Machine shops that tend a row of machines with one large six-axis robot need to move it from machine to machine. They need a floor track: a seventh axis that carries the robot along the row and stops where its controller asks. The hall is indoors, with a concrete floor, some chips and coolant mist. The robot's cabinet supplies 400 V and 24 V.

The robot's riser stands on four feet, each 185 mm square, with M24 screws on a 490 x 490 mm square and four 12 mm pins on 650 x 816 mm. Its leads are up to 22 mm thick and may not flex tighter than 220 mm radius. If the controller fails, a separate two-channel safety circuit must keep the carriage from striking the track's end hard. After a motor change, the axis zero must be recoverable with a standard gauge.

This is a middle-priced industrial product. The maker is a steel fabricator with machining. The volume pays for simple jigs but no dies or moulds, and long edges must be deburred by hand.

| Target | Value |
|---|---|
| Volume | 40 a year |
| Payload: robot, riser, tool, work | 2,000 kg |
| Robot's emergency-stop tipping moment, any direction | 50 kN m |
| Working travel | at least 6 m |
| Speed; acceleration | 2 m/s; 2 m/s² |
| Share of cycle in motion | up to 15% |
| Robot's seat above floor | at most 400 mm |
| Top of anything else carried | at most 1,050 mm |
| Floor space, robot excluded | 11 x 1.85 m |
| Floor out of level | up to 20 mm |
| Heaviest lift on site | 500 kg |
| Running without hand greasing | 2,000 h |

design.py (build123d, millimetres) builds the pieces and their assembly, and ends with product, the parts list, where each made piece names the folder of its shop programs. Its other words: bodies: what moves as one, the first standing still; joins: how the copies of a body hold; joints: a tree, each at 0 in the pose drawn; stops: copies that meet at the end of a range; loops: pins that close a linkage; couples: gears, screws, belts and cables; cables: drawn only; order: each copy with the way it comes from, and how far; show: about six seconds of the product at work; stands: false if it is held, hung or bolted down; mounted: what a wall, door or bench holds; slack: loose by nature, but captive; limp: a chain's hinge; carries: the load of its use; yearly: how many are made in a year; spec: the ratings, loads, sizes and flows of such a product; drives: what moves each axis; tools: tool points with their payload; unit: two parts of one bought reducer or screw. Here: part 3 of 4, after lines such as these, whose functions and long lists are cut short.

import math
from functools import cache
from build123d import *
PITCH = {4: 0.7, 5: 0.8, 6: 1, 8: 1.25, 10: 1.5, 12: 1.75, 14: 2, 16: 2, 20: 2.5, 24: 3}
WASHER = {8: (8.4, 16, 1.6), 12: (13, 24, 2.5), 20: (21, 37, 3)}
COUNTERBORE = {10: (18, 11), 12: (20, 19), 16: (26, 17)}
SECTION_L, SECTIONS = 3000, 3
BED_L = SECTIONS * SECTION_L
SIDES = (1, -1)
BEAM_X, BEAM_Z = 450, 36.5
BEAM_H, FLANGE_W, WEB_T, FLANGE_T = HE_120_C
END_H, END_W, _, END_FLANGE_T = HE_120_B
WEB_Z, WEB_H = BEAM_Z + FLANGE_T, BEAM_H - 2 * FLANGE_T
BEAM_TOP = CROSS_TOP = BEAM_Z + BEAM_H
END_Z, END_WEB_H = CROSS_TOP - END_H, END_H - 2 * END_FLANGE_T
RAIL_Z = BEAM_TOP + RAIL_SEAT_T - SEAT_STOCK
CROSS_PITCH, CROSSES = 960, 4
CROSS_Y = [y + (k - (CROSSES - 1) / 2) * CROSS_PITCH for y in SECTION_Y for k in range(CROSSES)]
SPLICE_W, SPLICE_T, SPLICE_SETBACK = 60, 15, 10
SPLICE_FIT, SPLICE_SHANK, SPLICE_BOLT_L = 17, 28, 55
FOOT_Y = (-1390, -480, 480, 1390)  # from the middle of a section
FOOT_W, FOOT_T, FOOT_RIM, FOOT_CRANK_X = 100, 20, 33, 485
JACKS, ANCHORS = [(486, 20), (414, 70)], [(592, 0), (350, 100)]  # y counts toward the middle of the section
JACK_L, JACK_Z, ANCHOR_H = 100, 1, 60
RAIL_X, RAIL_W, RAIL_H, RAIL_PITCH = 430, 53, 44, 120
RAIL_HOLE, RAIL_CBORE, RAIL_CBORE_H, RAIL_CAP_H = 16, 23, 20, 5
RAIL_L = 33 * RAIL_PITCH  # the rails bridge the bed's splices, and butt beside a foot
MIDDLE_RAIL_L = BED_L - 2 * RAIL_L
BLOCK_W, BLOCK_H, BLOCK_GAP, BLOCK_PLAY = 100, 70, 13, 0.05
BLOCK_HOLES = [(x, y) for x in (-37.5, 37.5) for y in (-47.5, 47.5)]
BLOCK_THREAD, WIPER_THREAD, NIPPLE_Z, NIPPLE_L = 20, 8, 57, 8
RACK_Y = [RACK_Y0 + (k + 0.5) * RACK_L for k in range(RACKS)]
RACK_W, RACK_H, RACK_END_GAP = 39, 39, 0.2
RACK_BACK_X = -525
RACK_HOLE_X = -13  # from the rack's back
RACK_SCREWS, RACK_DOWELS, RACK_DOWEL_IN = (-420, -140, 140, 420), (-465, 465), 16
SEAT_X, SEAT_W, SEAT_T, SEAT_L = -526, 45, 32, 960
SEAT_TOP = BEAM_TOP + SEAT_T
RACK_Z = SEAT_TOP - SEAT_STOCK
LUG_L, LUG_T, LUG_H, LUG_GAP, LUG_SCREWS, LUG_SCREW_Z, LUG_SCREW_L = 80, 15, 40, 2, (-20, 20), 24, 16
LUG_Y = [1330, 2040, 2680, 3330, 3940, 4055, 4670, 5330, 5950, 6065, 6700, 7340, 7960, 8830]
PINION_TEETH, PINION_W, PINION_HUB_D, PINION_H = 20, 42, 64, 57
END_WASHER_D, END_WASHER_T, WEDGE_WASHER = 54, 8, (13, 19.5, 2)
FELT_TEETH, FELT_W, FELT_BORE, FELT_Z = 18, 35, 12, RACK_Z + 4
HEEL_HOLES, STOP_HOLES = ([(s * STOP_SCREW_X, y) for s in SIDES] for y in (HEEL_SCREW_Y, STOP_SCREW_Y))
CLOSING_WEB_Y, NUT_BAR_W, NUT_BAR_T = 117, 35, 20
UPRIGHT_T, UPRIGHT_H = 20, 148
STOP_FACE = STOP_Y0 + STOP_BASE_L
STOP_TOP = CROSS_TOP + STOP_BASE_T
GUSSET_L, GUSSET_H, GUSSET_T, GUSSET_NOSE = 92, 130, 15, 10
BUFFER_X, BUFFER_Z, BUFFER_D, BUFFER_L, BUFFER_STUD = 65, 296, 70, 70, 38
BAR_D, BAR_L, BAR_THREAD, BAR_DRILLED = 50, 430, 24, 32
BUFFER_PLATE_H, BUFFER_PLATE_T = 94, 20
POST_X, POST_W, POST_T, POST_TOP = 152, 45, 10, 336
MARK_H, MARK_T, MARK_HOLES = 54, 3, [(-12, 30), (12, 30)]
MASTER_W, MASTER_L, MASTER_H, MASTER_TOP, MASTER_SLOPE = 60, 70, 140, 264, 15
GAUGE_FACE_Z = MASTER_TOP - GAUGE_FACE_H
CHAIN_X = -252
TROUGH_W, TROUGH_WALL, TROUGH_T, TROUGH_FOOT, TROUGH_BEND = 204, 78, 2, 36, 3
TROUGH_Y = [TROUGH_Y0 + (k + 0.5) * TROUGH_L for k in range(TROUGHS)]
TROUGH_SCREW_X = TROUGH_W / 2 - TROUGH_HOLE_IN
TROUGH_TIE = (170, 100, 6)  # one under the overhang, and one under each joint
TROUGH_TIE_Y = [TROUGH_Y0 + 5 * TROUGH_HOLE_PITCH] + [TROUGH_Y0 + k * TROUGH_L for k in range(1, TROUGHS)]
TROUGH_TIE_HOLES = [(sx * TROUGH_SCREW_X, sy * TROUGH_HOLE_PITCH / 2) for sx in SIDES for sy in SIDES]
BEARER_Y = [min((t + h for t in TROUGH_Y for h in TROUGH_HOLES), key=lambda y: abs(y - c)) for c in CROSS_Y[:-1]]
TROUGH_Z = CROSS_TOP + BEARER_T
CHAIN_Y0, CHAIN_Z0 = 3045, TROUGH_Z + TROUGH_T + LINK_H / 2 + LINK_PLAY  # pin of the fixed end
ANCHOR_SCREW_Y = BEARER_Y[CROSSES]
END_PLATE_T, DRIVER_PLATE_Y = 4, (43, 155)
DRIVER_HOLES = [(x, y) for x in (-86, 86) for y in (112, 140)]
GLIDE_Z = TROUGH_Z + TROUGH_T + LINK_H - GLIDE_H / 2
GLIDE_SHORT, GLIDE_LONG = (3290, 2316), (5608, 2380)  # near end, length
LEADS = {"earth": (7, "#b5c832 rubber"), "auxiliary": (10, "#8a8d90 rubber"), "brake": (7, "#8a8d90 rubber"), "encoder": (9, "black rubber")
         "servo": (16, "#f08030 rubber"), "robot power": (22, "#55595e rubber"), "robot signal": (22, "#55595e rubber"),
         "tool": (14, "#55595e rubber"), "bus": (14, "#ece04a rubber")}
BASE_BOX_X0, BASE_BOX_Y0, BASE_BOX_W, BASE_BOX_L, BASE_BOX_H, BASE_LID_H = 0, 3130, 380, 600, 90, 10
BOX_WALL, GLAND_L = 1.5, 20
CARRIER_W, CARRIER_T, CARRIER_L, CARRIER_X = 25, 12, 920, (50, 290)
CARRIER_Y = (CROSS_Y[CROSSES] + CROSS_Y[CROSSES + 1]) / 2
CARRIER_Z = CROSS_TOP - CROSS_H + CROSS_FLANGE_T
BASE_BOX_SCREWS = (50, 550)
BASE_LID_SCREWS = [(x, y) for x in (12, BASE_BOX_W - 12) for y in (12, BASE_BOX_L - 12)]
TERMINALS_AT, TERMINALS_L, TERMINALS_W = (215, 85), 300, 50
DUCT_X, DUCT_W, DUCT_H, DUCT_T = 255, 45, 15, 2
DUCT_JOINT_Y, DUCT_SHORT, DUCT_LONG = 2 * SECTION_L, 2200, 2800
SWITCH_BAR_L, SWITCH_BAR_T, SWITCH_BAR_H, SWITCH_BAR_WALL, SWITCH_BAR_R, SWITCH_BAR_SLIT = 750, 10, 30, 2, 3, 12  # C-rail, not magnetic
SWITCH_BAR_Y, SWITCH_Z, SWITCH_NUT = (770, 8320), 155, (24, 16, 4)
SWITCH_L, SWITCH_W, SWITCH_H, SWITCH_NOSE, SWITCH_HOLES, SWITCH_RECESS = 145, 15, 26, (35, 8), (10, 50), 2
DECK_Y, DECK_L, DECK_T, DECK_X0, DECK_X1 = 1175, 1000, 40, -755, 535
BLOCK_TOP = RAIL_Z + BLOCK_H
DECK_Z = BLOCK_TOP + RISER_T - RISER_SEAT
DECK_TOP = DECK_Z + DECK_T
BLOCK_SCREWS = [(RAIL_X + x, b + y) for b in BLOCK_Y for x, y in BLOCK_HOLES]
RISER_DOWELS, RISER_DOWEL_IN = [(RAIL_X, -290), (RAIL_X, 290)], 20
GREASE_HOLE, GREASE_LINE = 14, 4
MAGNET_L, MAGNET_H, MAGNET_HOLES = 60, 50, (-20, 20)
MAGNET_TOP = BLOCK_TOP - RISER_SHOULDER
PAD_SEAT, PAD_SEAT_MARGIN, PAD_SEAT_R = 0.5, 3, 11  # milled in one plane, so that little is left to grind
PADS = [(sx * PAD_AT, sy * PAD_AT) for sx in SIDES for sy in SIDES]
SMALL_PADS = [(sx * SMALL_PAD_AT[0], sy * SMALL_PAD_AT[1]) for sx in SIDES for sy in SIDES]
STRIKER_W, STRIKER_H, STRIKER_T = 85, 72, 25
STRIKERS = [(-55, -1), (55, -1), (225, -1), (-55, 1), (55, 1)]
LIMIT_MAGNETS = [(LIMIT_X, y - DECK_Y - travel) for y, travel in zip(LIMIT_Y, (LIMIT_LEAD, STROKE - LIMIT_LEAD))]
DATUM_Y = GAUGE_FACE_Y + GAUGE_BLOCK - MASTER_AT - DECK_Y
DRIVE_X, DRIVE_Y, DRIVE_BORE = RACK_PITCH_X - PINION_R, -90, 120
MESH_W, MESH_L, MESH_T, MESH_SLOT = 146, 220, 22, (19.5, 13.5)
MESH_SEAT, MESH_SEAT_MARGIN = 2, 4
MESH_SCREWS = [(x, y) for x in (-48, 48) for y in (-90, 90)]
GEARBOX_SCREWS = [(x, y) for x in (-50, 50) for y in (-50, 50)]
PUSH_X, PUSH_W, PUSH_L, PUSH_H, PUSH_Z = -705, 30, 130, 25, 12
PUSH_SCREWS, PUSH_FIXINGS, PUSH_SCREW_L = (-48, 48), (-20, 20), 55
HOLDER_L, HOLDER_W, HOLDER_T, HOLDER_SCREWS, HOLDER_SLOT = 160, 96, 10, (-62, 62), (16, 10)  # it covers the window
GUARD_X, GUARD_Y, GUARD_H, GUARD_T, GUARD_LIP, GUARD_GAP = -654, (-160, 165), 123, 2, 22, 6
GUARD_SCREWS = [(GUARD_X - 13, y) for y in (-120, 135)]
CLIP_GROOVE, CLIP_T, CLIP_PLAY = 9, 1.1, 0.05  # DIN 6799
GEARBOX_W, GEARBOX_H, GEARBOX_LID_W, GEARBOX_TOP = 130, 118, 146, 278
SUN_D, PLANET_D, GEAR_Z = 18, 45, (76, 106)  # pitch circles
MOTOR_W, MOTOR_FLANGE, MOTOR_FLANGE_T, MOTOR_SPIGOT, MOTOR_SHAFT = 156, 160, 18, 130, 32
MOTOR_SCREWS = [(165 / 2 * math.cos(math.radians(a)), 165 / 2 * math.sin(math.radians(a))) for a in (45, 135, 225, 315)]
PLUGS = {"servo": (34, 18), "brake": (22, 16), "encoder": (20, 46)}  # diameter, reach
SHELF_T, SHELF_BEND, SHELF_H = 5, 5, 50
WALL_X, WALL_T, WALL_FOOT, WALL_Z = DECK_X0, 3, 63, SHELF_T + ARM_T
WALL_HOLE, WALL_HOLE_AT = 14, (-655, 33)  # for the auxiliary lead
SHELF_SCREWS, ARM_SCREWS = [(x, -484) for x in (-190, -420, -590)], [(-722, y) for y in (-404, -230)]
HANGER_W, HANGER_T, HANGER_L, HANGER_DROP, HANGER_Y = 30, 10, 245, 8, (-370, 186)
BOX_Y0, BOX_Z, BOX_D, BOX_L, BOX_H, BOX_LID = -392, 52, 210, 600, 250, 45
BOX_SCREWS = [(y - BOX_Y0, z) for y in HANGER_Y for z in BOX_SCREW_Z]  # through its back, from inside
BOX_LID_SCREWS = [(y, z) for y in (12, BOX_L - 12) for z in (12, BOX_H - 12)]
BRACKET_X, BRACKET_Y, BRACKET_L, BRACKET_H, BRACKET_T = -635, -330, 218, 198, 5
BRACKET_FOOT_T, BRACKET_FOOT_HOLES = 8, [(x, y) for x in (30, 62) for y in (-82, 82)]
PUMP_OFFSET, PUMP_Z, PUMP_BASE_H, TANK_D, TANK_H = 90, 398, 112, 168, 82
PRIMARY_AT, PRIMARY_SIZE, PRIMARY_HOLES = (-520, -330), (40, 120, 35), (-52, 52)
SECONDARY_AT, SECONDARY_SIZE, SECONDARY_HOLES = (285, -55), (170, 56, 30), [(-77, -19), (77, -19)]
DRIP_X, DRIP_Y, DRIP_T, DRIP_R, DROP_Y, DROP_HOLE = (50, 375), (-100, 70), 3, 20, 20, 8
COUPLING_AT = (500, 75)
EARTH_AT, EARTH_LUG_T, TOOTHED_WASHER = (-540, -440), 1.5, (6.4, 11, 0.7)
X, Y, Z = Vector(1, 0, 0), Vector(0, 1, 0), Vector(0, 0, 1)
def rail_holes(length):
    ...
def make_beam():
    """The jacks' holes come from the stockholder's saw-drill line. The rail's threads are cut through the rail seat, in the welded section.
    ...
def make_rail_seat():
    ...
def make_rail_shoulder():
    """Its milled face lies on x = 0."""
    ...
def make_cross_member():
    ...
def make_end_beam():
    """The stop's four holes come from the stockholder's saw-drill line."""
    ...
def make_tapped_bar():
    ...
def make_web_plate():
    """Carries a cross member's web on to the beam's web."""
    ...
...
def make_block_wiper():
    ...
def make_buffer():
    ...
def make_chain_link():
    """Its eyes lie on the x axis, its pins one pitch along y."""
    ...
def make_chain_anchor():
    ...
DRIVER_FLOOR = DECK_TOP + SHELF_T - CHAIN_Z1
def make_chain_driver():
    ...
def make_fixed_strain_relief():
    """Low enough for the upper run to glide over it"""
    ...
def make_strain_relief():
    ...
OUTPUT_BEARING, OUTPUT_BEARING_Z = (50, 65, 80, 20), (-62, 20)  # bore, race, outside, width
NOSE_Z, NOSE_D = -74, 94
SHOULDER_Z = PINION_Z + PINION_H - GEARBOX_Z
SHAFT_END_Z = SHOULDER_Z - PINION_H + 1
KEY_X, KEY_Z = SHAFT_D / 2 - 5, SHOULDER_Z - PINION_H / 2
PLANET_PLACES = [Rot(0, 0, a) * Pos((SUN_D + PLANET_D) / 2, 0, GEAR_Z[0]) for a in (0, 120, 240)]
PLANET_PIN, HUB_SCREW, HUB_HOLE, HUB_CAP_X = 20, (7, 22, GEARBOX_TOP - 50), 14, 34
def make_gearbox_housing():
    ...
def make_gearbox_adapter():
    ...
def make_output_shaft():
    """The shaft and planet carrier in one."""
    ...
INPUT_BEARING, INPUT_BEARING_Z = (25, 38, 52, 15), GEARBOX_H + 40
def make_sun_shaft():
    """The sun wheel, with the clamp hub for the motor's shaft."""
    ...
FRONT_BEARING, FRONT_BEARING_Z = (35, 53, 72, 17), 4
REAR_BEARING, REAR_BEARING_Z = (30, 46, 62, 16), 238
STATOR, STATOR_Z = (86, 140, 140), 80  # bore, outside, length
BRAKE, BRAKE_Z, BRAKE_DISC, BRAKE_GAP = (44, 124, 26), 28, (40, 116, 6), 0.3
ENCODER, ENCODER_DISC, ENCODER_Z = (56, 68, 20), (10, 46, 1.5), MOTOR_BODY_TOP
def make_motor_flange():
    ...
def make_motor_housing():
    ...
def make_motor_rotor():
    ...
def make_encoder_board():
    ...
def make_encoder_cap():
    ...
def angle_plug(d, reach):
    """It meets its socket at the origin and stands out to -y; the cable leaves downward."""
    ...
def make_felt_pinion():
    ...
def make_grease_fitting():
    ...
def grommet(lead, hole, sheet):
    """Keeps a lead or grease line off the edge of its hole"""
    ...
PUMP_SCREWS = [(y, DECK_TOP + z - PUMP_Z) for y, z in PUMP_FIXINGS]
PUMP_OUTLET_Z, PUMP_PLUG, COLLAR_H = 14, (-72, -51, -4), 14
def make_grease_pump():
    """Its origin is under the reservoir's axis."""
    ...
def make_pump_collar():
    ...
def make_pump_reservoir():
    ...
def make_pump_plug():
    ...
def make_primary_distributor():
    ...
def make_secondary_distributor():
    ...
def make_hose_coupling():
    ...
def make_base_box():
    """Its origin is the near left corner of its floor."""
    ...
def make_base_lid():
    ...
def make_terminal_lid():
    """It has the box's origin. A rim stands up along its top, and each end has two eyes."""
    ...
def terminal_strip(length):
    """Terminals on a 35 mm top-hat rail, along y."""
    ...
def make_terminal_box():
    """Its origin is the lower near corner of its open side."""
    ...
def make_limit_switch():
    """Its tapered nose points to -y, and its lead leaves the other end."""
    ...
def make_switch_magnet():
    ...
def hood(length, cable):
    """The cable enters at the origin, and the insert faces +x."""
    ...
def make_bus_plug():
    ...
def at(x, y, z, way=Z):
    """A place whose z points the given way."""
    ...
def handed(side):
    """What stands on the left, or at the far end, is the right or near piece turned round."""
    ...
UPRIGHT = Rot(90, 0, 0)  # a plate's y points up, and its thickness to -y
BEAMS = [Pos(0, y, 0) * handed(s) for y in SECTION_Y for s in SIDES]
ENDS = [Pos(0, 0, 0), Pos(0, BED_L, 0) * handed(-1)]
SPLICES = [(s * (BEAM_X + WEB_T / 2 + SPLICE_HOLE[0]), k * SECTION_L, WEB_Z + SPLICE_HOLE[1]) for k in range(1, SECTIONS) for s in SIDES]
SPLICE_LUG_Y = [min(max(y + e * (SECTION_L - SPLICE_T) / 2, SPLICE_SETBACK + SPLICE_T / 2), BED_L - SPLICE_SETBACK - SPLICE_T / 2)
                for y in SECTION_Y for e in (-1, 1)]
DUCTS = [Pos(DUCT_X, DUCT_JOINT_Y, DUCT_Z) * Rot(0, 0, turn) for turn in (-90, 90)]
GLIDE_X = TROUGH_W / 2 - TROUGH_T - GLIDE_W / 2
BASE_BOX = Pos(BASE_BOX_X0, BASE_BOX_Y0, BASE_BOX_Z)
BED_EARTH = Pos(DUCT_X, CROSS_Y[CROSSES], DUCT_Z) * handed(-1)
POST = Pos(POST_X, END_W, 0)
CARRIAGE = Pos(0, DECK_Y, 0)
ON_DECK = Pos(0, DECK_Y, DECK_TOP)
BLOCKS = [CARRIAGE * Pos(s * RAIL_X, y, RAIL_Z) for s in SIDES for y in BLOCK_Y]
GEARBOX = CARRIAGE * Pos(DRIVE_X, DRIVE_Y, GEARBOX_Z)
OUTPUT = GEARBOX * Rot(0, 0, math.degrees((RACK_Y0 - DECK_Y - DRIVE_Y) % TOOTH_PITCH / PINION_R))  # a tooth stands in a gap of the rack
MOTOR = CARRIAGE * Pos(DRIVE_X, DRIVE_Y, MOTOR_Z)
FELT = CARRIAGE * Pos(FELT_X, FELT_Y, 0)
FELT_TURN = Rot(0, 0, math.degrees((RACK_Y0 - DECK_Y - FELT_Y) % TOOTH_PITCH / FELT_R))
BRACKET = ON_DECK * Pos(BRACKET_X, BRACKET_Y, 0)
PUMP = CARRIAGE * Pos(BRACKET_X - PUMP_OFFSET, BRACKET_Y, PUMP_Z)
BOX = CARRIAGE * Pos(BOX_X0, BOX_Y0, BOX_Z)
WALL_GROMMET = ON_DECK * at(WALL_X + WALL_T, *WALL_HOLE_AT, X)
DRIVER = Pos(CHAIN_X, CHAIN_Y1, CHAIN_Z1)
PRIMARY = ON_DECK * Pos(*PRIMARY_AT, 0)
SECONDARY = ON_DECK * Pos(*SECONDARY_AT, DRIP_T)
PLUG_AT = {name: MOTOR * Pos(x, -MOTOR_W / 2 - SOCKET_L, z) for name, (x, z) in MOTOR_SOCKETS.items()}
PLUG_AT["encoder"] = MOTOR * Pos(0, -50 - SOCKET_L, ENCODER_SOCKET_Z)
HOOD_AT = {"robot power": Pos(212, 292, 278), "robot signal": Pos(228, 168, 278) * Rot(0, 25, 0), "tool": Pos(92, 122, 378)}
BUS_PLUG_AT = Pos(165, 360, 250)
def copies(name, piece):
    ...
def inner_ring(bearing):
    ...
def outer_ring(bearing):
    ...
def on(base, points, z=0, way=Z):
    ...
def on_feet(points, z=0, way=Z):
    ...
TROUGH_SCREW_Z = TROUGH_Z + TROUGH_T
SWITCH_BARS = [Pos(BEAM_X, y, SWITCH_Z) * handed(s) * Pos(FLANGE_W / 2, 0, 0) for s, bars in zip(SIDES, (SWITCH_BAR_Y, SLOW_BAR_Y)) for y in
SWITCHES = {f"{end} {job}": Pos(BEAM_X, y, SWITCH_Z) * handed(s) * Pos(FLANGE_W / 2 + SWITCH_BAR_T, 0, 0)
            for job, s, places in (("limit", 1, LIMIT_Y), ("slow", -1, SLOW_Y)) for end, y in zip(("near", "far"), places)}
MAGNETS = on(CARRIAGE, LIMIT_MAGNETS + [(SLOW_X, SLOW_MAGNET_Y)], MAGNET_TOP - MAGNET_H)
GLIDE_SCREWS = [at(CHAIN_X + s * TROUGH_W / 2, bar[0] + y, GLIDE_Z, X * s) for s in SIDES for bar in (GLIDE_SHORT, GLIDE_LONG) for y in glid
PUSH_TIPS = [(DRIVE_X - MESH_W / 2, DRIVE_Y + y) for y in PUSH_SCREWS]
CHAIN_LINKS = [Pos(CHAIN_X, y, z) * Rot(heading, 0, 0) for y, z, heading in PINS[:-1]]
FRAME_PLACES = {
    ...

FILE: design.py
    "Closing web": [end * Pos(0, CLOSING_WEB_Y, END_Z + END_FLANGE_T) * UPRIGHT for end in ENDS],
    "Tapped bar": [end * Pos(0, 0, CROSS_TOP - END_FLANGE_T - NUT_BAR_T) for end in ENDS],
    "Splice lug": [Pos(0, y, WEB_Z) * handed(s) * Pos(BEAM_X + WEB_T / 2, 0, 0) * UPRIGHT for y in SPLICE_LUG_Y for s in SIDES],
    "Splice bolt": [at(x, y - SPLICE_T, z, -Y) for x, y, z in SPLICES],
    "Splice nut": [at(x, y + SPLICE_T, z, Y) for x, y, z in SPLICES],
    "Foot plate": [beam * (at(0, y, 0) if y < 0 else at(0, y, FOOT_T, -Z)) for beam in BEAMS for y in FOOT_Y],
    "Floor anchor": on_feet(ANCHORS),
    "Jack screw": on_feet(JACKS, JACK_Z + JACK_L),
    "Jack washer": on_feet(JACKS, WEB_Z),
    "Jack nut": on_feet(JACKS, WEB_Z + WASHER[20][2]),
    "Carrying nut": on_feet(JACKS, BEAM_Z, -Z),
    "Guide rail": [end * Pos(s * RAIL_X, RAIL_L / 2, RAIL_Z) for end in ENDS for s in SIDES],
    "Middle rail": [Pos(s * RAIL_X, BED_L / 2, RAIL_Z) for s in SIDES],
    "Rail screw": [beam * Pos(RAIL_X, y, RAIL_Z + RAIL_H - RAIL_CBORE_H) for beam in BEAMS for y in rail_holes(SECTION_L)],
    "Rail cap": [beam * Pos(RAIL_X, y, RAIL_Z + RAIL_H - RAIL_CAP_H) for beam in BEAMS for y in rail_holes(SECTION_L)],
    "Rack seat": [Pos(SEAT_X, y, BEAM_TOP) for y in RACK_Y],
    "Rack lug": [Pos(RACK_BACK_X + LUG_GAP, y, SEAT_TOP) for y in LUG_Y],
    "Lug screw": [at(RACK_BACK_X + LUG_SCREW_L, y + s, SEAT_TOP + LUG_SCREW_Z, X) for y in LUG_Y for s in LUG_SCREWS],
    "Rack": [Pos(RACK_BACK_X, y, RACK_Z) for y in RACK_Y],
    "Rack screw": [Pos(RACK_BACK_X + RACK_HOLE_X, y + s, RACK_Z + RACK_H - COUNTERBORE[10][1]) for y in RACK_Y for s in RACK_SCREWS],
    "Rack dowel": [Pos(RACK_BACK_X + RACK_HOLE_X, y + s, RACK_Z - RACK_DOWEL_IN) for y in RACK_Y for s in RACK_DOWELS],
    "Stop base": [end * Pos(0, 0, CROSS_TOP) for end in ENDS],
    "Stop upright": [end * Pos(0, STOP_FACE, STOP_TOP) * UPRIGHT for end in ENDS],
    "Stop gusset": [end * Pos(-GUSSET_T / 2, STOP_FACE - UPRIGHT_T, STOP_TOP) * Rot(0, 0, 90) * UPRIGHT for end in ENDS],
    "Stop screw": [place for end in ENDS for place in on(end, STOP_HOLES, STOP_TOP - COUNTERBORE[16][1])],
    "Heel screw": [place for end in ENDS for place in on(end, HEEL_HOLES, STOP_TOP - COUNTERBORE[16][1])],

    "Distance bar": [at(s * BUFFER_X, STOP_FACE, BUFFER_Z, Y) for s in SIDES],
    "Bar washer": [at(s * BUFFER_X, STOP_FACE - UPRIGHT_T, BUFFER_Z, -Y) for s in SIDES],
    "Bar screw": [at(s * BUFFER_X, STOP_FACE - UPRIGHT_T - WASHER[12][2], BUFFER_Z, -Y) for s in SIDES],
    "Buffer plate": [at(0, STOP_FACE + BAR_L, BUFFER_Z, Y)],
    "Buffer": [end * at(s * BUFFER_X, STOP_FACE + y, BUFFER_Z, Y) for end, y in zip(ENDS, (BAR_L + BUFFER_PLATE_T, 0)) for s in SIDES],
    "Buffer nut": [ENDS[1] * at(s * BUFFER_X, STOP_FACE - UPRIGHT_T, BUFFER_Z, -Y) for s in SIDES],
    "Mastering post": [POST * Pos(0, 0, POST_TOP)],
    "Mastering plate": [POST * Pos(0, 0, POST_TOP - MARK_H) * UPRIGHT],
    "Mastering screw": on(POST * Pos(0, 0, POST_TOP - MARK_H) * UPRIGHT, MARK_HOLES, MARK_T),
    "Mastering block": [POST * Pos(0, POST_T, MASTER_TOP)],
    "Trough bearer": [Pos(CHAIN_X, y, CROSS_TOP) for y in BEARER_Y],
    "Trough side": [Pos(CHAIN_X, y, TROUGH_Z) * handed(s) * Pos(TROUGH_W / 2, 0, 0) for y in TROUGH_Y for s in SIDES],
    "Trough tie": [Pos(CHAIN_X, y, TROUGH_Z - TROUGH_TIE[2]) for y in TROUGH_TIE_Y],
    "Trough screw": [Pos(CHAIN_X + s * TROUGH_SCREW_X, y, TROUGH_SCREW_Z) for y in BEARER_Y if y != ANCHOR_SCREW_Y for s in SIDES]
                    + [place for y in TROUGH_TIE_Y for place in on(Pos(CHAIN_X, y, TROUGH_SCREW_Z), TROUGH_TIE_HOLES)],
    "Short glide bar": [Pos(CHAIN_X + s * GLIDE_X, GLIDE_SHORT[0], GLIDE_Z) for s in SIDES],
    "Long glide bar": [Pos(CHAIN_X + s * GLIDE_X, GLIDE_LONG[0], GLIDE_Z) for s in SIDES],
    "Glide bush": [screw * at(0, 0, -TROUGH_T, -Z) for screw in GLIDE_SCREWS],
    "Glide screw": GLIDE_SCREWS,
    "Chain anchor": [Pos(CHAIN_X, CHAIN_Y0, CHAIN_Z0)],
    "Fixed strain relief": [Pos(CHAIN_X, CHAIN_Y0, CHAIN_Z0)],
    "Anchor screw": [Pos(CHAIN_X + s * TROUGH_SCREW_X, ANCHOR_SCREW_Y, TROUGH_SCREW_Z + END_PLATE_T) for s in SIDES],
    "Box carrier": [Pos(BASE_BOX_X0 + x, CARRIER_Y, CARRIER_Z) for x in CARRIER_X],
    "Base box": [BASE_BOX],
    "Base terminals": [BASE_BOX * Pos(*TERMINALS_AT, BOX_WALL) * Rot(0, 0, 90)],
    "Base box screw": on(BASE_BOX, [(x, y) for x in CARRIER_X for y in BASE_BOX_SCREWS], BOX_WALL),
    "Base lid": [BASE_BOX * Pos(0, 0, BASE_BOX_H)],
    "Base lid screw": on(BASE_BOX, BASE_LID_SCREWS, BASE_BOX_H + 4),
    "Bed earth lug": [BED_EARTH],
    "Bed toothed washer": [BED_EARTH * Pos(0, 0, EARTH_LUG_T)],
    "Bed earth screw": [BED_EARTH * Pos(0, 0, EARTH_LUG_T + TOOTHED_WASHER[2])],
    "Duct pad": [Pos(DUCT_X, y, CROSS_TOP) for y in CROSS_Y[CROSSES:-1]],
    "Short duct": DUCTS[:1],
    "Long duct": DUCTS[1:],
    "Duct screw": [place * Pos(x, 0, DUCT_T) for place, length in zip(DUCTS, (DUCT_SHORT, DUCT_LONG)) for x in duct_screws(length)],
    "Switch bar": SWITCH_BARS,
    "Limit switch": list(SWITCHES.values()),
    "Switch nut": [switch * at(-SWITCH_BAR_WALL, y, 0, -X) for switch in SWITCHES.values() for y in SWITCH_HOLES],
    "Switch screw": [switch * at(SWITCH_W - SWITCH_RECESS, y, 0, X) for switch in SWITCHES.values() for y in SWITCH_HOLES],
}
CARRIAGE_PLACES = {
    "Guide block": BLOCKS,
    "Block end cap": [place * handed(s) for place in BLOCKS for s in SIDES],
    "Block wiper": [place * handed(s) for place in BLOCKS for s in SIDES],
    "Riser": [CARRIAGE * Pos(s * RAIL_X, 0, BLOCK_TOP) for s in SIDES],
    "Riser dowel": on(CARRIAGE, both_sides(RISER_DOWELS), DECK_Z - RISER_DOWEL_IN),
    "Switch magnet": MAGNETS,
    "Magnet post": on(CARRIAGE, LIMIT_MAGNETS, MAGNET_TOP),
    "Post screw": on(CARRIAGE, POST_HOLES, MAGNET_TOP - MAGNET_H, -Z),
    "Magnet screw": [MAGNETS[-1] * at(0, y, 0, -Z) for y in MAGNET_HOLES],
    "Datum lug": [CARRIAGE * Pos(POST_X, DATUM_Y, GAUGE_FACE_Z)],
    "Deck": [CARRIAGE * Pos(0, 0, DECK_Z)],
    "Block screw": on(ON_DECK, both_sides(BLOCK_SCREWS), -COUNTERBORE[12][1]),
    "Robot pad": on(ON_DECK, PADS, -PAD_SEAT),
    "Locating pad": on(ON_DECK, SMALL_PADS, -PAD_SEAT),
    "Striker": [ON_DECK * Pos(x, end * (DECK_L + STRIKER_T) / 2 + STRIKER_T / 2, 0) * UPRIGHT for x, end in STRIKERS],
    "Mesh plate": [ON_DECK * Pos(DRIVE_X, DRIVE_Y, -MESH_SEAT)],
    "Mesh washer": on(GEARBOX, MESH_SCREWS),
    "Mesh screw": on(GEARBOX, MESH_SCREWS, WASHER[12][2]),
    "Push block": [ON_DECK * Pos(PUSH_X, DRIVE_Y, 0)],
    "Push block screw": on(ON_DECK, DECK_THREADS[10], PUSH_H),
    "Push screw": on(ON_DECK * Pos(-PUSH_SCREW_L, 0, 0), PUSH_TIPS, PUSH_Z, -X),
    "Push nut": on(ON_DECK, [(PUSH_X - PUSH_W / 2, y) for _, y in PUSH_TIPS], PUSH_Z, -X),
    "Gearbox housing": [GEARBOX],
    "Gearbox adapter": [GEARBOX],
    "Output bearing outer ring": [GEARBOX * Pos(0, 0, z) for z in OUTPUT_BEARING_Z],
    "Input bearing outer ring": [GEARBOX * Pos(0, 0, INPUT_BEARING_Z)],
    "Output shaft seal": [GEARBOX * Pos(0, 0, NOSE_Z)],
    "Gearbox screw": on(GEARBOX, GEARBOX_SCREWS, COUNTERBORE[10][1] - MESH_T, -Z),
    "Hub hole cap": [GEARBOX * at(HUB_CAP_X, *HUB_SCREW[1:], X)],
    "Motor flange": [MOTOR],
    "Motor housing": [MOTOR],
    "Motor stator": [MOTOR * Pos(0, 0, STATOR_Z)],
    "Front bearing outer ring": [MOTOR * Pos(0, 0, FRONT_BEARING_Z)],
    "Rear bearing outer ring": [MOTOR * Pos(0, 0, REAR_BEARING_Z)],
    "Brake coil": [MOTOR * Pos(0, 0, BRAKE_Z)],
    "Encoder body": [MOTOR * Pos(0, 0, ENCODER_Z)],
    "Encoder board": [MOTOR * Pos(0, 0, ENCODER_Z + ENCODER[2])],
    "Encoder cap": [MOTOR],
    "Motor screw": on(MOTOR, MOTOR_SCREWS, MOTOR_FLANGE_T),
    "Servo plug": [PLUG_AT["servo"]],
    "Brake plug": [PLUG_AT["brake"]],
    "Encoder plug": [PLUG_AT["encoder"]],
    "Felt holder": [FELT * Pos(0, 0, DECK_TOP)],
    "Holder washer": on(FELT, [(x, 0) for x in HOLDER_SCREWS], DECK_TOP + HOLDER_T),
    "Holder screw": on(FELT, [(x, 0) for x in HOLDER_SCREWS], DECK_TOP + HOLDER_T + WASHER[8][2]),
    "Felt axle": [FELT * Pos(0, 0, DECK_TOP)],
    "Axle nut": [FELT * Pos(0, 0, DECK_TOP + HOLDER_T)],
    "Felt clip": [FELT * Pos(0, 0, FELT_Z - CLIP_T - CLIP_PLAY)],
    "Axle plug": [FELT * at(0, 0, DECK_TOP + AXLE_END_Z, -Z)],
    "Grease fitting": [FELT * Pos(0, 0, DECK_TOP + AXLE_TOP)],
    "Pinion guard": [CARRIAGE * Pos(0, 0, DECK_Z)],
    "Guard strip": [CARRIAGE * Pos(0, 0, DECK_Z)],
    "Guard screw": on(CARRIAGE, GUARD_SCREWS, DECK_Z - GUARD_T, -Z),
    "Shelf": [ON_DECK],
    "Shelf arm": [ON_DECK],
    "Shelf wall": [ON_DECK],
    "Wall grommet": [WALL_GROMMET],
    "Shelf screw": on(ON_DECK, SHELF_SCREWS, SHELF_T),
    "Arm screw": on(ON_DECK, ARM_SCREWS, WALL_Z + WALL_T),
    "Chain driver": [DRIVER],
    "Strain relief": [DRIVER],
    "Driver screw": on(DRIVER, DRIVER_HOLES, DRIVER_FLOOR + END_PLATE_T),
    "Driver nut": on(DRIVER, DRIVER_HOLES, DRIVER_FLOOR - SHELF_T, -Z),
    "Box hanger": on(CARRIAGE, [(DECK_X0, y) for y in HANGER_Y]),
    "Terminal box": [BOX],
    "Box terminals": [BOX * at(BOX_D - BOX_WALL, 190, BOX_H / 2, -X)],
    "Box screw": [BOX * at(BOX_D - BOX_WALL, y, z, -X) for y, z in BOX_SCREWS],
    "Terminal lid": [BOX],
    "Terminal lid screw": [BOX * at(-4, y, z, -X) for y, z in BOX_LID_SCREWS],
    "Pump bracket": [BRACKET],
    "Bracket foot": [BRACKET],
    "Bracket screw": on(BRACKET, BRACKET_FOOT_HOLES, BRACKET_FOOT_T),
    "Grease pump": [PUMP],
    "Pump collar": [PUMP * Pos(0, 0, PUMP_BASE_H)],
    "Pump reservoir": [PUMP * Pos(0, 0, PUMP_BASE_H + COLLAR_H)],
    "Pump plug": [PUMP * Pos(*PUMP_PLUG)],
    "Pump screw": [PUMP * at(PUMP_OFFSET + BRACKET_T, y, z, X) for y, z in PUMP_SCREWS],
    "Primary distributor": [PRIMARY],
    "Distributor plate": [ON_DECK],
    "Grommet": on(ON_DECK, DROP_HOLES, DRIP_T),
    "Secondary distributor": [SECONDARY],
    "Distributor screw": on(PRIMARY, [(0, y) for y in PRIMARY_HOLES], PRIMARY_SIZE[2]) + on(SECONDARY, SECONDARY_HOLES, SECONDARY_SIZE[2]),
    "Hose coupling": on(ON_DECK, [COUPLING_AT]),
    "Deck earth lug": on(ON_DECK, [EARTH_AT]),
    "Deck toothed washer": on(ON_DECK, [EARTH_AT], EARTH_LUG_T),
    "Deck earth screw": on(ON_DECK, [EARTH_AT], EARTH_LUG_T + TOOTHED_WASHER[2]),
    "Bus plug": [BUS_PLUG_AT],
}
PINION_PLACES = {
    "Output shaft": [OUTPUT],
    "Planet": [OUTPUT * place * Pos(0, 0, 1) for place in PLANET_PLACES],
    "Output bearing inner ring": CARRIAGE_PLACES["Output bearing outer ring"],
    "Key": [OUTPUT * Pos(KEY_X, 0, KEY_Z)],
    "Pinion": [OUTPUT * Pos(0, 0, SHOULDER_Z - PINION_H)],
    "End washer": [OUTPUT * Pos(0, 0, SHOULDER_Z - PINION_H - END_WASHER_T)],
    "Pinion lock washer": [OUTPUT * at(0, 0, SHOULDER_Z - PINION_H - END_WASHER_T, -Z)],
    "Pinion screw": [OUTPUT * at(0, 0, SHOULDER_Z - PINION_H - END_WASHER_T - WEDGE_WASHER[2], -Z)],
}
ROTOR_PLACES = {
    "Motor rotor": [MOTOR],
    "Front bearing inner ring": CARRIAGE_PLACES["Front bearing outer ring"],
    "Rear bearing inner ring": CARRIAGE_PLACES["Rear bearing outer ring"],
    "Brake disc": [MOTOR * Pos(0, 0, BRAKE_Z + BRAKE[2] + BRAKE_GAP)],
    "Encoder disc": [MOTOR * Pos(0, 0, ENCODER_Z + ENCODER[2] - 7)],
    "Sun shaft": [GEARBOX],
    "Hub screw": [GEARBOX * at(*HUB_SCREW, X)],
    "Input bearing inner ring": CARRIAGE_PLACES["Input bearing outer ring"],
}
PLACES = {**FRAME_PLACES, **CARRIAGE_PLACES, **PINION_PLACES, **ROTOR_PLACES,
          "Felt pinion": [FELT * Pos(0, 0, FELT_Z) * FELT_TURN], "Chain link": CHAIN_LINKS,
          "Robot plug": [HOOD_AT["robot power"], HOOD_AT["robot signal"]], "Tool plug": [HOOD_AT["tool"]]}


if __name__ == "__main__":
    assembly = Compound(children=[
        *copies("Beam", make_beam()),  # Beam
        *copies("Rail seat", make_rail_seat()),  # Rail seat
        *copies("Rail shoulder", make_rail_shoulder()),  # Rail shoulder
        *copies("Cross member", make_cross_member()),  # Cross member
        *copies("End beam", make_end_beam()),  # End beam
        *copies("Web plate", make_web_plate()),  # Web plate
        *copies("Closing web", make_closing_web()),  # Closing web
        *copies("Tapped bar", make_tapped_bar()),  # Tapped bar
        *copies("Splice lug", make_splice_lug()),  # Splice lug
        *copies("Splice bolt", make_splice_bolt()),  # Splice bolt
        *copies("Splice nut", nut(16)),  # Splice nut
        *copies("Foot plate", make_foot_plate()),  # Foot plate
        *copies("Floor anchor", make_floor_anchor()),  # Floor anchor
        *copies("Jack screw", stud(20, JACK_L)),  # Jack screw
        *copies("Jack washer", ring(*WASHER[20])),  # Jack washer
        *copies("Jack nut", nut(20)),  # Jack nut
        *copies("Carrying nut", nut(20, thin=True)),  # Carrying nut
        *copies("Guide rail", make_guide_rail()),  # Guide rail
        *copies("Middle rail", make_middle_rail()),  # Middle rail
        *copies("Rail screw", cap_screw(14, 40)),  # Rail screw
        *copies("Rail cap", make_rail_cap()),  # Rail cap
        *copies("Rack seat", make_rack_seat()),  # Rack seat
        *copies("Rack lug", make_rack_lug()),  # Rack lug
        *copies("Lug screw", set_screw(12, LUG_SCREW_L)),  # Lug screw
        *copies("Rack", make_rack()),  # Rack
        *copies("Rack screw", cap_screw(10, 45)),  # Rack screw
        *copies("Rack dowel", dowel(8, 40)),  # Rack dowel
        *copies("Stop base", make_stop_base()),  # Stop base
        *copies("Stop upright", make_stop_upright()),  # Stop upright
        *copies("Stop gusset", make_stop_gusset()),  # Stop gusset
        *copies("Stop screw", cap_screw(16, 45)),  # Stop screw
        *copies("Heel screw", cap_screw(12, 25)),  # Heel screw
        *copies("Distance bar", make_distance_bar()),  # Distance bar
        *copies("Bar washer", ring(*WASHER[12])),  # Bar washer
        *copies("Bar screw", cap_screw(12, 40)),  # Bar screw
        *copies("Buffer plate", make_buffer_plate()),  # Buffer plate
        *copies("Buffer", make_buffer()),  # Buffer
        *copies("Buffer nut", nut(12)),  # Buffer nut
        *copies("Mastering post", make_mastering_post()),  # Mastering post
        *copies("Mastering plate", make_mastering_plate()),  # Mastering plate
        *copies("Mastering screw", button_screw(5, 12)),  # Mastering screw
        *copies("Mastering block", make_mastering_block()),  # Mastering block
        *copies("Trough bearer", make_trough_bearer()),  # Trough bearer
        *copies("Trough side", make_trough_side()),  # Trough side
        *copies("Trough tie", make_trough_tie()),  # Trough tie
        *copies("Trough screw", button_screw(6, 8)),  # Trough screw
        *copies("Short glide bar", make_short_glide_bar()),  # Short glide bar
        *copies("Long glide bar", make_long_glide_bar()),  # Long glide bar
        *copies("Glide bush", make_glide_bush()),  # Glide bush
        *copies("Glide screw", button_screw(6, 20)),  # Glide screw
        *copies("Chain anchor", make_chain_anchor()),  # Chain anchor
        *copies("Fixed strain relief", make_fixed_strain_relief()),  # Fixed strain relief
        *copies("Anchor screw", button_screw(6, 12)),  # Anchor screw
        *copies("Box carrier", make_box_carrier()),  # Box carrier
        *copies("Base box", make_base_box()),  # Base box
        *copies("Base terminals", terminal_strip(TERMINALS_L)),  # Base terminals
        *copies("Base box screw", button_screw(6, 8)),  # Base box screw
        *copies("Base lid", make_base_lid()),  # Base lid
        *copies("Base lid screw", cap_screw(6, 12)),  # Base lid screw
        *copies("Bed earth lug", make_earth_lug()),  # Bed earth lug
        *copies("Bed toothed washer", ring(*TOOTHED_WASHER)),  # Bed toothed washer
        *copies("Bed earth screw", cap_screw(6, 8)),  # Bed earth screw
        *copies("Duct pad", make_duct_pad()),  # Duct pad
        *copies("Short duct", make_short_duct()),  # Short duct
        *copies("Long duct", make_long_duct()),  # Long duct
        *copies("Duct screw", button_screw(6, 8)),  # Duct screw
        *copies("Switch bar", make_switch_bar()),  # Switch bar
        *copies("Limit switch", make_limit_switch()),  # Limit switch
        *copies("Switch nut", make_switch_nut()),  # Switch nut
        *copies("Switch screw", cap_screw(5, 20)),  # Switch screw
        *copies("Guide block", make_guide_block()),  # Guide block
        *copies("Block end cap", make_block_end_cap()),  # Block end cap
        *copies("Block wiper", make_block_wiper()),  # Block wiper
        *copies("Riser", make_riser()),  # Riser
        *copies("Riser dowel", dowel(10, 40)),  # Riser dowel
        *copies("Switch magnet", make_switch_magnet()),  # Switch magnet
        *copies("Magnet post", make_magnet_post()),  # Magnet post
        *copies("Post screw", cap_screw(6, 110)),  # Post screw
        *copies("Magnet screw", cap_screw(6, 60)),  # Magnet screw
        *copies("Datum lug", make_datum_lug()),  # Datum lug
        *copies("Deck", make_deck()),  # Deck
        *copies("Block screw", cap_screw(12, 80)),  # Block screw
        *copies("Robot pad", make_robot_pad()),  # Robot pad
        *copies("Locating pad", make_locating_pad()),  # Locating pad
        *copies("Striker", make_striker()),  # Striker
        *copies("Mesh plate", make_mesh_plate()),  # Mesh plate
        *copies("Mesh washer", ring(*WASHER[12])),  # Mesh washer
        *copies("Mesh screw", cap_screw(12, 40)),  # Mesh screw
        *copies("Push block", make_push_block()),  # Push block
        *copies("Push block screw", cap_screw(10, 45)),  # Push block screw
        *copies("Push screw", set_screw(10, 55)),  # Push screw
        *copies("Push nut", nut(10, thin=True)),  # Push nut
        *copies("Gearbox housing", make_gearbox_housing()),  # Gearbox housing
        *copies("Gearbox adapter", make_gearbox_adapter()),  # Gearbox adapter
        *copies("Output bearing outer ring", outer_ring(OUTPUT_BEARING)),  # Output bearing outer ring
        *copies("Input bearing outer ring", outer_ring(INPUT_BEARING)),  # Input bearing outer ring
        *copies("Output shaft seal", ring(OUTPUT_BEARING[0] + 0.1, OUTPUT_BEARING[2], 8)),  # Output shaft seal
        *copies("Gearbox screw", cap_screw(10, 25)),  # Gearbox screw
        *copies("Hub hole cap", dowel(HUB_HOLE, HUB_HOLE)),  # Hub hole cap
        *copies("Motor flange", make_motor_flange()),  # Motor flange
        *copies("Motor housing", make_motor_housing()),  # Motor housing
        *copies("Motor stator", ring(*STATOR)),  # Motor stator
        *copies("Front bearing outer ring", outer_ring(FRONT_BEARING)),  # Front bearing outer ring
        *copies("Rear bearing outer ring", outer_ring(REAR_BEARING)),  # Rear bearing outer ring
        *copies("Brake coil", ring(*BRAKE)),  # Brake coil
        *copies("Encoder body", ring(*ENCODER)),  # Encoder body
        *copies("Encoder board", make_encoder_board()),  # Encoder board
        *copies("Encoder cap", make_encoder_cap()),  # Encoder cap
        *copies("Motor screw", cap_screw(10, 35)),  # Motor screw
        *copies("Servo plug", angle_plug(*PLUGS["servo"])),  # Servo plug
        *copies("Brake plug", angle_plug(*PLUGS["brake"])),  # Brake plug
        *copies("Encoder plug", angle_plug(*PLUGS["encoder"])),  # Encoder plug
        *copies("Felt holder", make_felt_holder()),  # Felt holder
        *copies("Holder washer", ring(*WASHER[8])),  # Holder washer
        *copies("Holder screw", cap_screw(8, 25)),  # Holder screw
        *copies("Felt axle", make_felt_axle()),  # Felt axle
        *copies("Axle nut", nut(12, thin=True)),  # Axle nut
        *copies("Felt clip", make_felt_clip()),  # Felt clip
        *copies("Axle plug", set_screw(6, 6)),  # Axle plug
        *copies("Grease fitting", make_grease_fitting()),  # Grease fitting
        *copies("Pinion guard", make_pinion_guard()),  # Pinion guard
        *copies("Guard strip", make_guard_strip()),  # Guard strip
        *copies("Guard screw", cap_screw(6, 12)),  # Guard screw
        *copies("Shelf", make_shelf()),  # Shelf
        *copies("Shelf arm", make_shelf_arm()),  # Shelf arm
        *copies("Shelf wall", make_shelf_wall()),  # Shelf wall
        *copies("Wall grommet", grommet(LEADS["auxiliary"][0], WALL_HOLE, WALL_T)),  # Wall grommet
        *copies("Arm screw", hex_bolt(8, 30)),  # Arm screw
        *copies("Shelf screw", hex_bolt(8, 20)),  # Shelf screw
        *copies("Chain driver", make_chain_driver()),  # Chain driver
        *copies("Strain relief", make_strain_relief()),  # Strain relief
        *copies("Driver screw", cap_screw(6, 16)),  # Driver screw
        *copies("Driver nut", nut(6)),  # Driver nut
        *copies("Box hanger", make_box_hanger()),  # Box hanger
        *copies("Terminal box", make_terminal_box()),  # Terminal box
        *copies("Box terminals", terminal_strip(300)),  # Box terminals
        *copies("Box screw", hex_bolt(8, 12)),  # Box screw
        *copies("Terminal lid", make_terminal_lid()),  # Terminal lid
        *copies("Terminal lid screw", cap_screw(6, 12)),  # Terminal lid screw
        *copies("Pump bracket", make_pump_bracket()),  # Pump bracket
        *copies("Bracket foot", make_bracket_foot()),  # Bracket foot
        *copies("Bracket screw", hex_bolt(8, 20)),  # Bracket screw
        *copies("Grease pump", make_grease_pump()),  # Grease pump
        *copies("Pump collar", make_pump_collar()),  # Pump collar
        *copies("Pump reservoir", make_pump_reservoir()),  # Pump reservoir
        *copies("Pump plug", make_pump_plug()),  # Pump plug
        *copies("Pump screw", hex_bolt(8, 20)),  # Pump screw
        *copies("Primary distributor", make_primary_distributor()),  # Primary distributor
        *copies("Distributor plate", make_distributor_plate()),  # Distributor plate
        *copies("Grommet", grommet(GREASE_LINE, DROP_HOLE, DRIP_T)),  # Grommet
        *copies("Secondary distributor", make_secondary_distributor()),  # Secondary distributor
        *copies("Distributor screw", cap_screw(6, 45)),  # Distributor screw
        *copies("Hose coupling", make_hose_coupling()),  # Hose coupling
        *copies("Deck earth lug", make_earth_lug()),  # Deck earth lug
        *copies("Deck toothed washer", ring(*TOOTHED_WASHER)),  # Deck toothed washer
        *copies("Deck earth screw", cap_screw(6, 12)),  # Deck earth screw
        *copies("Robot plug", hood(104, LEADS["robot power"][0])),  # Robot plug
        *copies("Tool plug", hood(64, LEADS["tool"][0])),  # Tool plug
        *copies("Bus plug", make_bus_plug()),  # Bus plug
        *copies("Output shaft", make_output_shaft()),  # Output shaft
        *copies("Planet", ring(PLANET_PIN, PLANET_D - 0.6, GEAR_Z[1] - GEAR_Z[0])),  # Planet
        *copies("Output bearing inner ring", inner_ring(OUTPUT_BEARING)),  # Output bearing inner ring
        *copies("Key", make_key()),  # Key
        *copies("Pinion", make_pinion()),  # Pinion
        *copies("End washer", make_end_washer()),  # End washer
        *copies("Pinion lock washer", ring(*WEDGE_WASHER)),  # Pinion lock washer
        *copies("Pinion screw", cap_screw(12, 30)),  # Pinion screw

        *copies("Motor rotor", make_motor_rotor()),  # Motor rotor
        *copies("Front bearing inner ring", inner_ring(FRONT_BEARING)),  # Front bearing inner ring
        *copies("Rear bearing inner ring", inner_ring(REAR_BEARING)),  # Rear bearing inner ring
        *copies("Brake disc", ring(*BRAKE_DISC)),  # Brake disc
        *copies("Encoder disc", ring(*ENCODER_DISC)),  # Encoder disc
        *copies("Sun shaft", make_sun_shaft()),  # Sun shaft
        *copies("Hub screw", cap_screw(6, 20)),  # Hub screw
        *copies("Input bearing inner ring", inner_ring(INPUT_BEARING)),  # Input bearing inner ring
        *copies("Felt pinion", make_felt_pinion()),  # Felt pinion
        *copies("Chain link", make_chain_link()),  # Chain link
    ])


# ================================================================ pieces
GREY, YELLOW, BLACK, BLUE_GREY = "#d6dadd paint", "#f2bd10 paint", "#232324 paint", "#bccbdd paint"
S235, S355, GALVANISED = "mild steel S235", "structural steel S355", "galvanised steel DX51D"
MADE = {
    (S355, GREY): ["Rail seat", "Rail shoulder", "Stop base", "Stop upright", "Stop gusset", "Distance bar", "Buffer plate", "Tapped bar"],
    (S235, GREY): ["Web plate", "Closing web", "Splice lug", "Rack seat", "Rack lug", "Mastering post", "Mastering block", "Trough bearer",
                   "Box carrier", "Duct pad"],
    ("stainless steel 304", GREY): ["Switch bar"],
    (S355, YELLOW): ["Deck", "Riser", "Striker", "Mesh plate"],
    (S235, YELLOW): ["Shelf", "Shelf arm", "Shelf wall", "Box hanger", "Pump bracket", "Bracket foot", "Pinion guard", "Guard strip"],
    (S355, "#77777a steel"): ["Robot pad", "Locating pad"],
    (S355, "#57534e steel"): ["Datum lug"],
    ("aluminium 6061-T6", "#232324 aluminium"): ["Magnet post"],
    ("free-cutting steel 11SMnPb30", "zinc steel"): ["Glide bush"],
    (S355, "zinc steel"): ["Foot plate"],
    (S235, "zinc steel"): ["Push block", "Felt holder", "Trough tie"],
    (GALVANISED, "zinc steel"): ["Trough side", "Distributor plate"],
    ("aluminium 6063-T6", "aluminium"): ["Short duct", "Long duct"],
    ("stainless steel 304", "stainless steel"): ["Mastering plate"],
    ("HDPE", "#2f9e73 plastic"): ["Short glide bar", "Long glide bar"],
    ("steel C45", "#57534e steel"): ["Rack"],
    ("steel C45", "blackened steel"): ["End washer"],
    ("free-cutting steel 11SMnPb30", "blackened steel"): ["Felt axle"],
}
# Cap screws are class 12.9, hexagon bolts and studs 8.8. Those on the carriage, rails and rack go in with medium thread locker,
# and the jack screws go into their foot plates with a strong one.
STANDARD = {
    "Splice nut": "ISO4032 M16", "Jack screw": "ROD M20x100", "Jack washer": "ISO7089 M20", "Jack nut": "ISO4032 M20",
    "Arm screw": "ISO4017 M8x30", "Rail screw": "ISO4762 M14x40", "Lug screw": "ISO4026 M12x16", "Rack screw": "ISO4762 M10x45",
    "Rack dowel": "ISO2338 8x40", "Stop screw": "ISO4762 M16x45", "Heel screw": "ISO4762 M12x25", "Bar washer": "ISO7089 M12",
    "Bar screw": "ISO4762 M12x40", "Buffer nut": "ISO4032 M12", "Mastering screw": "ISO7380 M5x12", "Trough screw": "ISO7380 M6x8",
    "Glide screw": "ISO7380 M6x20", "Anchor screw": "ISO7380 M6x12", "Base box screw": "ISO7380 M6x8", "Base lid screw": "ISO4762 M6x12",
    "Bed earth screw": "ISO4762 M6x8", "Duct screw": "ISO7380 M6x8", "Switch screw": "ISO4762 M5x20", "Riser dowel": "ISO2338 10x40",
    "Magnet screw": "ISO4762 M6x60", "Block screw": "ISO4762 M12x80", "Mesh washer": "ISO7089 M12", "Mesh screw": "ISO4762 M12x40",
    "Push block screw": "ISO4762 M10x45", "Push screw": "ISO4026 M10x55", "Push nut": "ISO4035 M10", "Gearbox screw": "ISO4762 M10x25",
    "Motor screw": "ISO4762 M10x35", "Holder washer": "ISO7089 M8", "Holder screw": "ISO4762 M8x25", "Felt clip": "DIN6799 9",
    "Axle plug": "ISO4026 M6x6", "Shelf screw": "ISO4017 M8x20", "Driver screw": "ISO4762 M6x16", "Driver nut": "ISO4032 M6",
    "Box screw": "ISO4017 M8x12", "Terminal lid screw": "ISO4762 M6x12", "Bracket screw": "ISO4017 M8x20", "Pump screw": "ISO4017 M8x20",
    "Distributor screw": "ISO4762 M6x45", "Deck earth screw": "ISO4762 M6x12", "Pinion screw": "ISO4762 M12x30", "Hub screw": "ISO4762 M6x20",
    "Carrying nut": "ISO4035 M20", "Axle nut": "ISO4035 M12", "Guard screw": "ISO4762 M6x12", "Post screw": "ISO4762 M6x110",
}
NOT_MAGNETIC = ("Switch screw", "Magnet screw", "Post screw")  # A2-70


def tapped(size, starts, way, depth, male=False):
    return [{"male": male, "d": size, "pitch": PITCH[size], "from": list(p), "to": list(Vector(p) + way * depth)} for p in starts]


def part(name, material, finish, grams, **more):
    return {"bought": name, "material": material, "finish": finish, "grams": grams, **more}


BLOCK_UNIT = "recirculating ball guide block, size 55, long and low, 139 kN"
CHAIN_UNIT = "energy chain 194 x 64, pitch 67, R250, with end brackets and strain reliefs"
GEARBOX_UNIT = "planetary gearbox 7:1, 400 N m, low backlash"
MOTOR_UNIT = "AC servo motor 400 V 5.5 kW at 3350 rpm, 22 N m at stall, 55 N m peak, with 24 V brake of 35 N m, absolute encoder and thermal protector"
PUMP_UNIT = "electric grease pump 24 V 30 W, 1.5 l"
BASE_BOX_UNIT = "steel terminal box 600 x 380 x 100 with glands, 48 terminals and eight keyed sockets"
BOX_UNIT = "steel terminal box 600 x 250 x 255 with glands and terminals"
BOUGHT = {
    # The rolled sections are bought cut to length; they are welded into the bed's sections here, and painted with them.
    "Beam": part("hot-rolled section HE 120 C, EN 10365, 3000 long", S355, GREY, 116700,
                 threads=tapped(14, [(RAIL_X - BEAM_X, y, BEAM_H) for y in rail_holes(SECTION_L)], -Z, FLANGE_T)),
    "Cross member": part("hot-rolled section HE 120 A, EN 10365, 777 long", S235, GREY, 15450),
    "End beam": part("hot-rolled section HE 120 B, EN 10365, 777 long", S355, GREY, 20700,
                     threads=tapped(12, [(x, y, END_H) for x, y in HEEL_HOLES], -Z, END_FLANGE_T)),
    "Floor anchor": part("bonded floor anchor M20 with washer and tall nut", "steel", "zinc steel", 330),
    "Splice bolt": part("hexagon fitted bolt DIN 609 M16 x 55", "steel", "zinc steel", 130,
                        threads=tapped(16, [(0, 0, -SPLICE_SHANK)], -Z, SPLICE_BOLT_L - SPLICE_SHANK, True)),
    "Switch nut": part("sliding nut M5 for C-rail", "stainless steel", "stainless steel", 11, threads=tapped(5, [(0, 0, 0)], Z, SWITCH_NUT[2])),
    "Guide rail": part("profiled guide rail, size 55, 3960 long, hardened and ground", "hardened steel", "#6f6b66 steel", 59700),
    "Middle rail": part("profiled guide rail, size 55, 1080 long, hardened and ground", "hardened steel", "#6f6b66 steel", 16300),
    "Rail cap": part("hole cap for guide rail size 55", "PA6", "#4f9c7c plastic", 2),
    "Guide block": part(BLOCK_UNIT, "hardened steel", "#55534f steel", 4100, threads=tapped(12, [(x, y, BLOCK_H) for x, y in BLOCK_HOLES], -Z, BLOCK_THREAD)
                        + [thread for s in SIDES for thread in tapped(5, wiper_screws(s), Y * -s, WIPER_THREAD + 2)]),
    "Block end cap": part(BLOCK_UNIT, "acetal (POM)", "#1f6b45 plastic", 80),
    "Block wiper": part(BLOCK_UNIT, "steel", "blackened steel", 70, threads=tapped(5, wiper_screws(1), -Y, WIPER_THREAD, True)),
    "Buffer": part("cellular polyurethane buffer 70 x 70 with M12 stud", "foam", "#ead9b8 rubber", 220, threads=tapped(12, [(0, 0, 0)], -Z, BUFFER_STUD, True)),
    "Chain link": part(CHAIN_UNIT, "PA6-GF30", "#262627 plastic", 165),
    "Chain anchor": part(CHAIN_UNIT, "PA6-GF30", "#262627 plastic", 170),
    "Chain driver": part(CHAIN_UNIT, "PA6-GF30", "#262627 plastic", 240),
    "Strain relief": part(CHAIN_UNIT, "steel", "zinc steel", 700),
    "Fixed strain relief": part(CHAIN_UNIT, "PA6-GF30", "#262627 plastic", 200),
    "Gearbox housing": part(GEARBOX_UNIT, "steel", "#2e2a27 paint", 10500, threads=tapped(10, [(x, y, 0) for x, y in GEARBOX_SCREWS], Z, 22)),
    "Gearbox adapter": part(GEARBOX_UNIT, "aluminium", BLACK, 4400, threads=tapped(10, [(x, y, GEARBOX_TOP) for x, y in MOTOR_SCREWS], -Z, 22)),
    "Output shaft": part(GEARBOX_UNIT, "hardened steel", "steel", 4200, threads=tapped(12, [(0, 0, SHAFT_END_Z)], Z, 30)),
    "Planet": part(GEARBOX_UNIT, "hardened steel", "steel", 290),
    "Sun shaft": part(GEARBOX_UNIT, "hardened steel", "steel", 1350, threads=tapped(6, [(-1, *HUB_SCREW[1:])], -X, 16)),
    "Output bearing outer ring": part(GEARBOX_UNIT, "hardened steel", "steel", 200),
    "Output bearing inner ring": part(GEARBOX_UNIT, "hardened steel", "steel", 170),
    "Input bearing outer ring": part(GEARBOX_UNIT, "hardened steel", "steel", 80),
    "Input bearing inner ring": part(GEARBOX_UNIT, "hardened steel", "steel", 50),
    "Output shaft seal": part(GEARBOX_UNIT, "rubber NBR", "black rubber", 35),
    "Motor flange": part(MOTOR_UNIT, "aluminium", BLACK, 2300),
    "Motor housing": part(MOTOR_UNIT, "aluminium", BLACK, 3000),
    "Motor stator": part(MOTOR_UNIT, "steel", "copper", 10200),
    "Motor rotor": part(MOTOR_UNIT, "steel", "steel", 6600),
    "Front bearing outer ring": part(MOTOR_UNIT, "hardened steel", "steel", 180),
    "Front bearing inner ring": part(MOTOR_UNIT, "hardened steel", "steel", 110),
    "Rear bearing outer ring": part(MOTOR_UNIT, "hardened steel", "steel", 120),
    "Rear bearing inner ring": part(MOTOR_UNIT, "hardened steel", "steel", 80),
    "Brake coil": part(MOTOR_UNIT, "steel", "blackened steel", 2000),
    "Brake disc": part(MOTOR_UNIT, "steel", "steel", 400),
    "Encoder body": part(MOTOR_UNIT, "aluminium", "aluminium", 60),
    "Encoder disc": part(MOTOR_UNIT, "steel", "chrome", 15),
    "Encoder board": part(MOTOR_UNIT, "FR4", "green plastic", 15),
    "Encoder cap": part(MOTOR_UNIT, "PBT-GF30", "#d8323f plastic", 260),
    "Servo plug": part("keyed angle plug, 4 pole, 600 V 46 A", "aluminium", BLACK, 190),
    "Brake plug": part("keyed angle plug, 4 pole, 24 V 5 A", "aluminium", "nickel", 45),
    "Encoder plug": part("keyed angle plug, 10 pole, shielded", "PA6", "black plastic", 30),
    "Hub hole cap": part("push-in sealing cap for a 14 mm hole", "HDPE", "black plastic", 2),
    "Pinion": part("spur pinion, module 4, 20 teeth, case-hardened and ground, bore 40 with keyway", "hardened steel", "steel", 1400),
    "Pinion lock washer": part("wedge lock washer pair M12", "steel", "zinc steel", 2),
    "Key": part("parallel key DIN 6885 A 12 x 8 x 45", "steel", "steel", 32),
    "Felt pinion": part("felt lubricating pinion, module 4, 18 teeth", "felt", "#e0b968 felt", 55),
    "Grease fitting": part("straight tube fitting M6 for 4 mm tube", "brass", "nickel", 9, threads=tapped(6, [(0, 0, 0)], -Z, 5, True)),
    "Grease pump": part(PUMP_UNIT, "PA6-GF30", "#1f1d1c plastic", 3400, threads=tapped(8, [(PUMP_OFFSET, y, z) for y, z in PUMP_SCREWS], -X, 18)),
    "Pump collar": part(PUMP_UNIT, "aluminium", "aluminium", 300),
    "Pump reservoir": part(PUMP_UNIT, "PA6", "#dfa869 plastic", 1600),
    "Pump plug": part(PUMP_UNIT, "PA6", "white plastic", 25),
    "Primary distributor": part("progressive grease distributor, 4 sections of 50 mm3 and 1 of 150 mm3, 6 outlets", "steel", "zinc steel", 1150),
    "Secondary distributor": part("progressive grease distributor, 3 sections of 50 mm3, 4 outlets, with inlet filter", "aluminium", "#ecebe6 paint", 950),
    "Grommet": part("push-in grommet for an 8 mm hole and a 4 mm tube", "rubber NBR", "black rubber", 0.4),
    "Wall grommet": part("push-in grommet for a 14 mm hole and a 10 mm cable", "rubber NBR", "black rubber", 0.7),
    "Hose coupling": part("elbow coupling, 4 mm tube to hose, with M8 stud", "steel", "blackened steel", 60, threads=tapped(8, [(0, 0, 0)], -Z, 12, True)),
    "Base box": part(BASE_BOX_UNIT, "steel", "#e4e4e0 paint", 5600, threads=tapped(6, [(x, y, BASE_BOX_H) for x, y in BASE_LID_SCREWS], -Z, 12)),
    "Base terminals": part(BASE_BOX_UNIT, "PA6", "grey plastic", 1300),
    "Base lid": part("lid of steel terminal box 600 x 380", "steel", "#e4e4e0 paint", 3000),
    "Terminal box": part(BOX_UNIT, "steel", BLUE_GREY, 6200, threads=tapped(6, [(0, y, z) for y, z in BOX_LID_SCREWS], X, 12)),
    "Box terminals": part(BOX_UNIT, "PA6", "grey plastic", 750),
    "Terminal lid": part("lid of steel terminal box 600 x 250", "steel", BLUE_GREY, 3200),
    "Limit switch": part("bistable magnetic limit switch 24 V, two break contacts", "PA6-GF30", "black plastic", 110),
    "Switch magnet": part("actuating magnet for limit switch, 50 mm range", "PA6-GF30", "black plastic", 220),
    "Bed toothed washer": part("toothed lock washer DIN 6798 A 6.4", "steel", "zinc steel", 0.4),
    "Bed earth lug": part("ring terminal M6, 16 mm2", "copper", "tin", 10),
    "Deck toothed washer": part("toothed lock washer DIN 6798 A 6.4", "steel", "zinc steel", 0.4),
    "Deck earth lug": part("ring terminal M6, 16 mm2", "copper", "tin", 10),
    "Robot plug": part("heavy-duty rectangular plug, size 16 B", "aluminium", "#9aa1a8 paint", 380),
    "Tool plug": part("heavy-duty rectangular plug, size 6 B", "aluminium", "#b9b8b2 paint", 240),
    "Bus plug": part("round field bus plug 7/8 inch", "TPU", "black plastic", 45),
}


def every(*pieces):
    return [f"{piece}-{k + 1}" for piece in pieces for k in range(len(PLACES[piece]))]


def where(copy):
    piece, _, number = copy.rpartition("-")
    return PLACES[piece][int(number) - 1].position


def section_of(copy):
    return min(int(where(copy).Y // SECTION_L), SECTIONS - 1)


def in_section(k, *pieces):
    return [copy for copy in every(*pieces) if section_of(copy) == k]


def on_side(side, names, middle=0):
    return [copy for copy in names if (where(copy).X - middle) * side > 0]


def nearest(copy, others):
    return min(others, key=lambda other: (section_of(other) != section_of(copy), (where(other) - where(copy)).length))


def joined(how, piece, *others):
    """Each copy of the piece, joined to the nearest copy of the others."""
    return [[copy, nearest(copy, every(*others)), how] for copy in every(piece)]


RUNGS = ("Cross member", "End beam")
WELDS = [  # MAG fillet welds; those along the seats and on the shelf are stitched
    ("Rail seat", "Beam"), ("Rail shoulder", "Beam"), ("Web plate", "Beam"), ("Web plate", *RUNGS), ("Splice lug", "Beam"),
    ("Tapped bar", "End beam"), ("Closing web", "End beam"),
    ("Rack seat", "Beam"), ("Rack lug", "Rack seat"), ("Trough bearer", *RUNGS), ("Duct pad", *RUNGS), ("Switch bar", "Beam"),
    ("Mastering post", "End beam"), ("Mastering block", "Mastering post"),
    ("Stop upright", "Stop base"), ("Stop gusset", "Stop base"), ("Stop gusset", "Stop upright"),
    *[(piece, "Deck") for piece in ("Robot pad", "Locating pad", "Striker", "Datum lug", "Guard strip", "Box hanger")],
    ("Shelf arm", "Shelf"), ("Shelf wall", "Shelf arm"), ("Bracket foot", "Pump bracket"),
]
PRESSED = [
    # Rack seats and risers come to assembly without dowel holes; these are drilled and reamed through rack and deck once all is set.
    # Dowels are m6 in H7; caps and grommets grip by ribs. All are drawn at size
    ("Rack dowel", "Rack seat"), ("Riser dowel", "Riser"), ("Grommet", "Distributor plate"), ("Wall grommet", "Shelf wall"),
    ("Hub hole cap", "Gearbox adapter"),
    # The motor's plugs are pushed on and then held by their coupling nuts
    ("Servo plug", "Motor housing"), ("Brake plug", "Motor flange"), ("Encoder plug", "Encoder cap"),
]


def rail_of(cap):
    return nearest(cap, every("Middle rail" if abs(where(cap).Y - BED_L / 2) < MIDDLE_RAIL_L / 2 else "Guide rail"))


JOINS = [
    *[join for pair in WELDS for join in joined("weld", *pair)],
    *[[a, b, "weld"] for k in range(SECTIONS) for a in in_section(k, *RUNGS) for b in in_section(k, "Beam")],
    *[[a, f"Cross member-{CROSSES + k}", "weld"] for a in every("Box carrier") for k in (0, 1)],
    *[join for pair in PRESSED for join in joined("press", *pair)],
    *[[cap, rail_of(cap), "press"] for cap in every("Rail cap")],
    ["Pinion-1", "Output shaft-1", "press"],
    ["Sun shaft-1", "Motor rotor-1", "clamp"],
]


# ================================================================ order of assembly
def put(what, way=Z, travel=200):
    return {"put": every(what) if isinstance(what, str) else what, "from": list(way), "travel": travel}


def put_by(what, *moves):
    return {"put": what, "path": [list(move) for move in moves]}


def group(name, steps, way=Z, travel=400):
    return [{"group": name, "steps": [step for step in steps if step.get("put", True)]}, put([f"@{name}"], way, travel)]


def unit(name):
    return every(*[piece for piece, entry in BOUGHT.items() if entry["bought"] == name])
